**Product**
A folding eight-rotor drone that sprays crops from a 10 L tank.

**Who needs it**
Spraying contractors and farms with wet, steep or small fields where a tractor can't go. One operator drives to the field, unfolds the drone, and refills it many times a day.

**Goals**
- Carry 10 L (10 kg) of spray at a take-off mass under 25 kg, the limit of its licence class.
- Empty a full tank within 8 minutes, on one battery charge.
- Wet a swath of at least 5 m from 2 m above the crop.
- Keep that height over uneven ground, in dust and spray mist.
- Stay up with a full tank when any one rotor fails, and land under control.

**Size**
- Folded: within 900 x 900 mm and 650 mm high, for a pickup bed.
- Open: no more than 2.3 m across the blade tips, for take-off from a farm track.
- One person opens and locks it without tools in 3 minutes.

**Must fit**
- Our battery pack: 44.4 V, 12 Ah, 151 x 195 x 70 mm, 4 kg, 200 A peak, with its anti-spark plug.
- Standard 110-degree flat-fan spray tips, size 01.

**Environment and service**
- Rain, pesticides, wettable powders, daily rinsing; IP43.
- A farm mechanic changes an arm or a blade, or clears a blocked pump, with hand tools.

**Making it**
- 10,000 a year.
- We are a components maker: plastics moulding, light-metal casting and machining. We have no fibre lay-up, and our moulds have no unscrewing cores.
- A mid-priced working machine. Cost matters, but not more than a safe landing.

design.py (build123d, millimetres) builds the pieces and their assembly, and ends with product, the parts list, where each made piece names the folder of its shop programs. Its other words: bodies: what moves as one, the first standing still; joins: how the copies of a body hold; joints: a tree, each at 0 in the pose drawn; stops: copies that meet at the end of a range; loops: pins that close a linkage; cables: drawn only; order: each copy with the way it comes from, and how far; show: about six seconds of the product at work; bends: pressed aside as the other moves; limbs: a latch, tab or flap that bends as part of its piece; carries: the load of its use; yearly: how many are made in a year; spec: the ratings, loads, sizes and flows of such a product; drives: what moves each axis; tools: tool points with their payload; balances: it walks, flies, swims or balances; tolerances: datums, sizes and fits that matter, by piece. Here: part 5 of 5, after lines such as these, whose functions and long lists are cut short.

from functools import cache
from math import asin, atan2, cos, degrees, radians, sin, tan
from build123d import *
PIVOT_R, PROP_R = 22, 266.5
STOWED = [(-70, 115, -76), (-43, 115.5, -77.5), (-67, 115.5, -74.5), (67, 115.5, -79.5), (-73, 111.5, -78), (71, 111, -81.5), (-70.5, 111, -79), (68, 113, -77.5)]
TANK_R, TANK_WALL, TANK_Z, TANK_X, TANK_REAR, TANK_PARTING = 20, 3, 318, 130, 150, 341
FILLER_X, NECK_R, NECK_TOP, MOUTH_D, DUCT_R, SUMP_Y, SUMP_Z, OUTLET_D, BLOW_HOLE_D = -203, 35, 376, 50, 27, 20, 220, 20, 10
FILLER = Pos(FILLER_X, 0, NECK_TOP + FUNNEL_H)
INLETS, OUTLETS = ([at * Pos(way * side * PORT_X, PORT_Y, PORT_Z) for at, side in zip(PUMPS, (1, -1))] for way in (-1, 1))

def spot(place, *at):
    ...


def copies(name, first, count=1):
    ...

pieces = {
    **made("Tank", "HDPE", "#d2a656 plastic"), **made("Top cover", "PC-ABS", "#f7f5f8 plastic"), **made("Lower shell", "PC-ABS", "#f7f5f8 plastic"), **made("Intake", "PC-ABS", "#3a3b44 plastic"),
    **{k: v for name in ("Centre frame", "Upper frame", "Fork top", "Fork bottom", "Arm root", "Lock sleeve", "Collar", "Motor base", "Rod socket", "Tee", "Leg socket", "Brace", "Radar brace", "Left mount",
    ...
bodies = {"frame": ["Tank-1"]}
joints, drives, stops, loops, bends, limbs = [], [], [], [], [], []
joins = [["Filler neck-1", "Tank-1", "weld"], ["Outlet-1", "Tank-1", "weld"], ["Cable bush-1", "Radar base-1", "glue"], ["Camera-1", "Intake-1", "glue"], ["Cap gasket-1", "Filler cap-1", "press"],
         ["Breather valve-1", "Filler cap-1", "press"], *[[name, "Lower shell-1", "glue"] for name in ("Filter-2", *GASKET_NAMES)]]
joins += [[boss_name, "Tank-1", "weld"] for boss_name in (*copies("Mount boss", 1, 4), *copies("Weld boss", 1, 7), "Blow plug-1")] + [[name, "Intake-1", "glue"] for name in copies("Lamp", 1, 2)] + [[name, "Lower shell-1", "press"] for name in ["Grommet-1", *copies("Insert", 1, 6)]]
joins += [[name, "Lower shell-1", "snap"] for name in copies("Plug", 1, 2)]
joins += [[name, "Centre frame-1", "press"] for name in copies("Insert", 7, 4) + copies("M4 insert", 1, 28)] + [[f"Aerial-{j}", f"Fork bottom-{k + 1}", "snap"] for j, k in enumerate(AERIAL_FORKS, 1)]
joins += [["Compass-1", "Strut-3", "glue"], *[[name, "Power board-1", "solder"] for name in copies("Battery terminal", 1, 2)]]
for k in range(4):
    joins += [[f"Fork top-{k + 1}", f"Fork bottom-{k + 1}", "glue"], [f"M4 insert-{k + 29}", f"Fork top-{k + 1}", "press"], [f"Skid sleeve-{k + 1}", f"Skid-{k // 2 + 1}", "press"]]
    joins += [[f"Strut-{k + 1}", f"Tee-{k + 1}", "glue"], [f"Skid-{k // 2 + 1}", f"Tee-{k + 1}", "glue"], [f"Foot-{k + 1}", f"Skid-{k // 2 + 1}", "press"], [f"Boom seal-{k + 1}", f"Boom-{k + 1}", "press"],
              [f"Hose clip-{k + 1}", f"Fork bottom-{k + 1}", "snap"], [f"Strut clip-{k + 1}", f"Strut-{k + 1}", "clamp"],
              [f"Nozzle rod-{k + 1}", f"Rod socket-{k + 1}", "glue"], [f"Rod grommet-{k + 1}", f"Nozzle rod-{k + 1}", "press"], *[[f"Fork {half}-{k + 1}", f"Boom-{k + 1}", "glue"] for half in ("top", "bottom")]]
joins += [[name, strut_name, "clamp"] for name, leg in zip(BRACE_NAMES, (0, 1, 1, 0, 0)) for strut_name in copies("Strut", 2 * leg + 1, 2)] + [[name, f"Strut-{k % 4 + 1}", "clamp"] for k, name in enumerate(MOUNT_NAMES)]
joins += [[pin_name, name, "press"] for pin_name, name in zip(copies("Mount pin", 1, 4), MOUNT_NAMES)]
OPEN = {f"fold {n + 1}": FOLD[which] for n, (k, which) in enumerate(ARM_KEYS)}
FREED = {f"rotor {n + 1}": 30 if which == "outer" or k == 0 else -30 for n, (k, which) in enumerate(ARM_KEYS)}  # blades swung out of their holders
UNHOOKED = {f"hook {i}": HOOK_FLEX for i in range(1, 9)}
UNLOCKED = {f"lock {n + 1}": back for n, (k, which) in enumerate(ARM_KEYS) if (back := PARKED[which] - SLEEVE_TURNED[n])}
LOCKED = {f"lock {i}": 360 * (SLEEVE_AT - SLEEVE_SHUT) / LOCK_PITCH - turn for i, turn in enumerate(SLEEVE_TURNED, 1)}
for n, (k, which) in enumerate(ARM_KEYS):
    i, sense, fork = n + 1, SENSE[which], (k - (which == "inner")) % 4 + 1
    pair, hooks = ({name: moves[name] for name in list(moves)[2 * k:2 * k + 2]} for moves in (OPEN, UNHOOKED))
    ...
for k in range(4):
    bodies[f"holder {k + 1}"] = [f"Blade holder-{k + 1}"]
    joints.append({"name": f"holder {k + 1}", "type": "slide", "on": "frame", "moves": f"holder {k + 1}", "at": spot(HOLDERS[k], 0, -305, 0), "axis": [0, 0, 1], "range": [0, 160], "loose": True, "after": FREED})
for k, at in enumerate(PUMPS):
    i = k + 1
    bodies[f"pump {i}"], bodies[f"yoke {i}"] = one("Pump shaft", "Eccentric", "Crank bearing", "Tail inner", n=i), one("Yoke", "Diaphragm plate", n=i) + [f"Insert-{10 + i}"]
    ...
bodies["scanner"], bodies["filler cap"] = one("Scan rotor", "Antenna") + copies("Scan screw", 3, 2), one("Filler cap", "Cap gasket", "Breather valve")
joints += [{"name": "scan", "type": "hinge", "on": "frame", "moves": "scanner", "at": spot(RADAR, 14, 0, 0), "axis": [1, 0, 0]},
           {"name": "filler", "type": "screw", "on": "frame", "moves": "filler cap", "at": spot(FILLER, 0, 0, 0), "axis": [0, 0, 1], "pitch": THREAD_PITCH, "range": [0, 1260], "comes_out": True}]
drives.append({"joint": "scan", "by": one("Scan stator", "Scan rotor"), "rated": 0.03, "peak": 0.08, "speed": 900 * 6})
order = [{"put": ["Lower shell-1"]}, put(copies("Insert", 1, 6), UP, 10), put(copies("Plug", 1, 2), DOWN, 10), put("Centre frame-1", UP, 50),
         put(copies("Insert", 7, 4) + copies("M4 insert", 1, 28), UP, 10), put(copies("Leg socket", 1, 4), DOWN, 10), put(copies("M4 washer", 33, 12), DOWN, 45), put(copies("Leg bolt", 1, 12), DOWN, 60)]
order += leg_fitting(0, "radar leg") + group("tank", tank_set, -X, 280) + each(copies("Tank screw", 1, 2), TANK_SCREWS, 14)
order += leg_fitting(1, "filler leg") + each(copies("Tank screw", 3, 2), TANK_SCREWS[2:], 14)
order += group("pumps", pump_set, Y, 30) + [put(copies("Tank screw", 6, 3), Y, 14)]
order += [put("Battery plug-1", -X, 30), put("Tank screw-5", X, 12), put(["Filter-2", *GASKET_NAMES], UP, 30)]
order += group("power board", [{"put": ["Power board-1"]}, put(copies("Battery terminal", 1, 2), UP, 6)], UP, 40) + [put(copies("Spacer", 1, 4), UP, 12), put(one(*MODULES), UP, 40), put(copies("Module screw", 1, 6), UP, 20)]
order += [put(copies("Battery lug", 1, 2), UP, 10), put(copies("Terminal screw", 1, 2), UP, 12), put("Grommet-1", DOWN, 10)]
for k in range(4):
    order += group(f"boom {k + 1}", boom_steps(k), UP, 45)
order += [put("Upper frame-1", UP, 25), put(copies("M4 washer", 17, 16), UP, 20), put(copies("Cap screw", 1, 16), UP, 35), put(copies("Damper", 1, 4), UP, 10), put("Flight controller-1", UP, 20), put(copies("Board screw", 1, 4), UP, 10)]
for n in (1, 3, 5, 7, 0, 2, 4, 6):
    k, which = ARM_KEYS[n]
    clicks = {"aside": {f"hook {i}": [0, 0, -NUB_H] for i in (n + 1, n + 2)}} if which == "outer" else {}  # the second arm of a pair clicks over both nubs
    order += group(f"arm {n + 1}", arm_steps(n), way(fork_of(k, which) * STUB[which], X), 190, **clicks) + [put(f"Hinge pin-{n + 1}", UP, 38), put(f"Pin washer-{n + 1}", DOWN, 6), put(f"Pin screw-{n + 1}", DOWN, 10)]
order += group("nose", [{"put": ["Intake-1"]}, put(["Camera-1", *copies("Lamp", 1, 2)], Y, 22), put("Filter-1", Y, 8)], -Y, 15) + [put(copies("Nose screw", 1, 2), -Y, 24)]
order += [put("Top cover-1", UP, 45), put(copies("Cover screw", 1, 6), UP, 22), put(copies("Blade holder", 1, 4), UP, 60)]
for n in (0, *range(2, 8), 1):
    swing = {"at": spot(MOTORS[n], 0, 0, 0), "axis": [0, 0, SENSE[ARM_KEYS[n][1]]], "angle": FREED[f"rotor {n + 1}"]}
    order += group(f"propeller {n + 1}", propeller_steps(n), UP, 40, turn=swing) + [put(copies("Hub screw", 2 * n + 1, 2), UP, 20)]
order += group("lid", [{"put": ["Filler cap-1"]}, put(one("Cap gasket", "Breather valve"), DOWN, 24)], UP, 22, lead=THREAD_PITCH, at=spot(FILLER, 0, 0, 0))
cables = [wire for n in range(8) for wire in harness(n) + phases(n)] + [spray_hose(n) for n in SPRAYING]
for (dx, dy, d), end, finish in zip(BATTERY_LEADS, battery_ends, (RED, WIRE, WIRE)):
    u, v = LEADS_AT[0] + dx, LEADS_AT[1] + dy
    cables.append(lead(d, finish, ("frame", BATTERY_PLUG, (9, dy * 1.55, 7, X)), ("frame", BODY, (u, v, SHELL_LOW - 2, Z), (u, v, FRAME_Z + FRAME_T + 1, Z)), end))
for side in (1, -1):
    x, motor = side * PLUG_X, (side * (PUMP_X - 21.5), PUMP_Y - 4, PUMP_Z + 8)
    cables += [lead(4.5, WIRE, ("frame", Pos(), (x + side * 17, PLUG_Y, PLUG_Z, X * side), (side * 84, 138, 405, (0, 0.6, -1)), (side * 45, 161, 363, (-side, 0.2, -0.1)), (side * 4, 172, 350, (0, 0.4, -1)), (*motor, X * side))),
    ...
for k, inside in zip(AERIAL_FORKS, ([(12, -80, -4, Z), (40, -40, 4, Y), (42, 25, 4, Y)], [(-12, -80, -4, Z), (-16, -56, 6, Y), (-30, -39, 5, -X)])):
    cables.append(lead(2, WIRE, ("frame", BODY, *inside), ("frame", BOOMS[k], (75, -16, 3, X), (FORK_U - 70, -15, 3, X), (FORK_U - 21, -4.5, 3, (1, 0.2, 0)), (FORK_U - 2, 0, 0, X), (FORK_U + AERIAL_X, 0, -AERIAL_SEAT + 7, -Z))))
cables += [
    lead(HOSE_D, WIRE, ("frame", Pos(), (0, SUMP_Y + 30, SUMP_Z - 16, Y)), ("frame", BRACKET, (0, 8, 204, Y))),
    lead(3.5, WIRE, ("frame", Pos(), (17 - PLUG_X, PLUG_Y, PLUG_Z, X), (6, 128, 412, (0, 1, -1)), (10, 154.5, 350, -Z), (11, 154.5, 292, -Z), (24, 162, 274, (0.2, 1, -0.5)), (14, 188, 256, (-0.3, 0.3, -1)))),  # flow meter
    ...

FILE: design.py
product = {
    "name": "Folding eight-rotor crop sprayer, 10 L",
    "yearly": 10000,
    "pieces": pieces, "bodies": bodies, "joins": joins, "joints": joints, "stops": stops, "loops": loops, "bends": bends, "limbs": limbs, "drives": drives, "cables": cables, "order": order,
    "balances": True,
    # The blade pins stand in the hub and in the plate at once
    "tolerances": {name: {"datums": [[6, 0, 0]], "features": [{"at": [x, 0, 2], "position": band} for x in (PIVOT_R, -PIVOT_R)]} for name, band in (("Blade hub", 0.05), ("Blade plate", 0.03), ("Copper plate", 0.03))},
    "tools": [{"on": "Tank-1", "at": [0, 0, TANK_Z], "payload_kg": 10}],
    "carries": [{"on": ["Tank-1"], "newtons": 140}],  # 10 kg of spray and the 4 kg battery
    "spec": {"grams": 9700, "volts": 44.4, "watts": 6400, "ip": 43,  # without the battery, whose bay is empty
             "loads": [{"on": f"Motor base-{i}", "newtons": 50, "way": [0, 0, 1]} for i in (1, 2)]  # full thrust of a rotor
             + [{"in": "Tank-1", "bar": 0.03}] + [{"in": name, "bar": 3} for name in copies("Pump head", 1, 2)],  # the tank breathes through the valve in its cap and bears only its own head, at 2 g
             "flows": [{"of": "water", "bar": 0.03, "in": spot(FILLER, 0, 0, 10), "out": [0, SUMP_Y + 33, SUMP_Z - 16], "bore": 4}]
             + [{"of": "water", "bar": 3, "in": spot(inlet, 0, 0, -18), "out": spot(outlet, 0, 13, -29), "bore": 3} for inlet, outlet in zip(INLETS, OUTLETS)]},
    "show": [{"move": {**FREED, **UNLOCKED}, "seconds": 0.4}, {"move": {**UNHOOKED, **{f"holder {k + 1}": 160 for k in range(4)}}, "seconds": 0.5},
             {"move": {name: OPEN[name] for name in list(OPEN)[::2]}, "seconds": 1},
             {"move": {name: OPEN[name] for name in list(OPEN)[1::2]}, "seconds": 1},
             {"move": {**LOCKED, **dict.fromkeys(UNHOOKED, 0), **{f"blade {i}{'ab'[j]}": abs(fold) for i, stowed in enumerate(STOWED, 1) for j, fold in enumerate(stowed[1:])}}, "seconds": 1},
             {"move": {**{f"rotor {i}": 1440 for i in range(1, 9)}, "pump 1": 1440, "pump 2": 1440, "scan": 720}, "seconds": 2.6, "steady": True}],
}
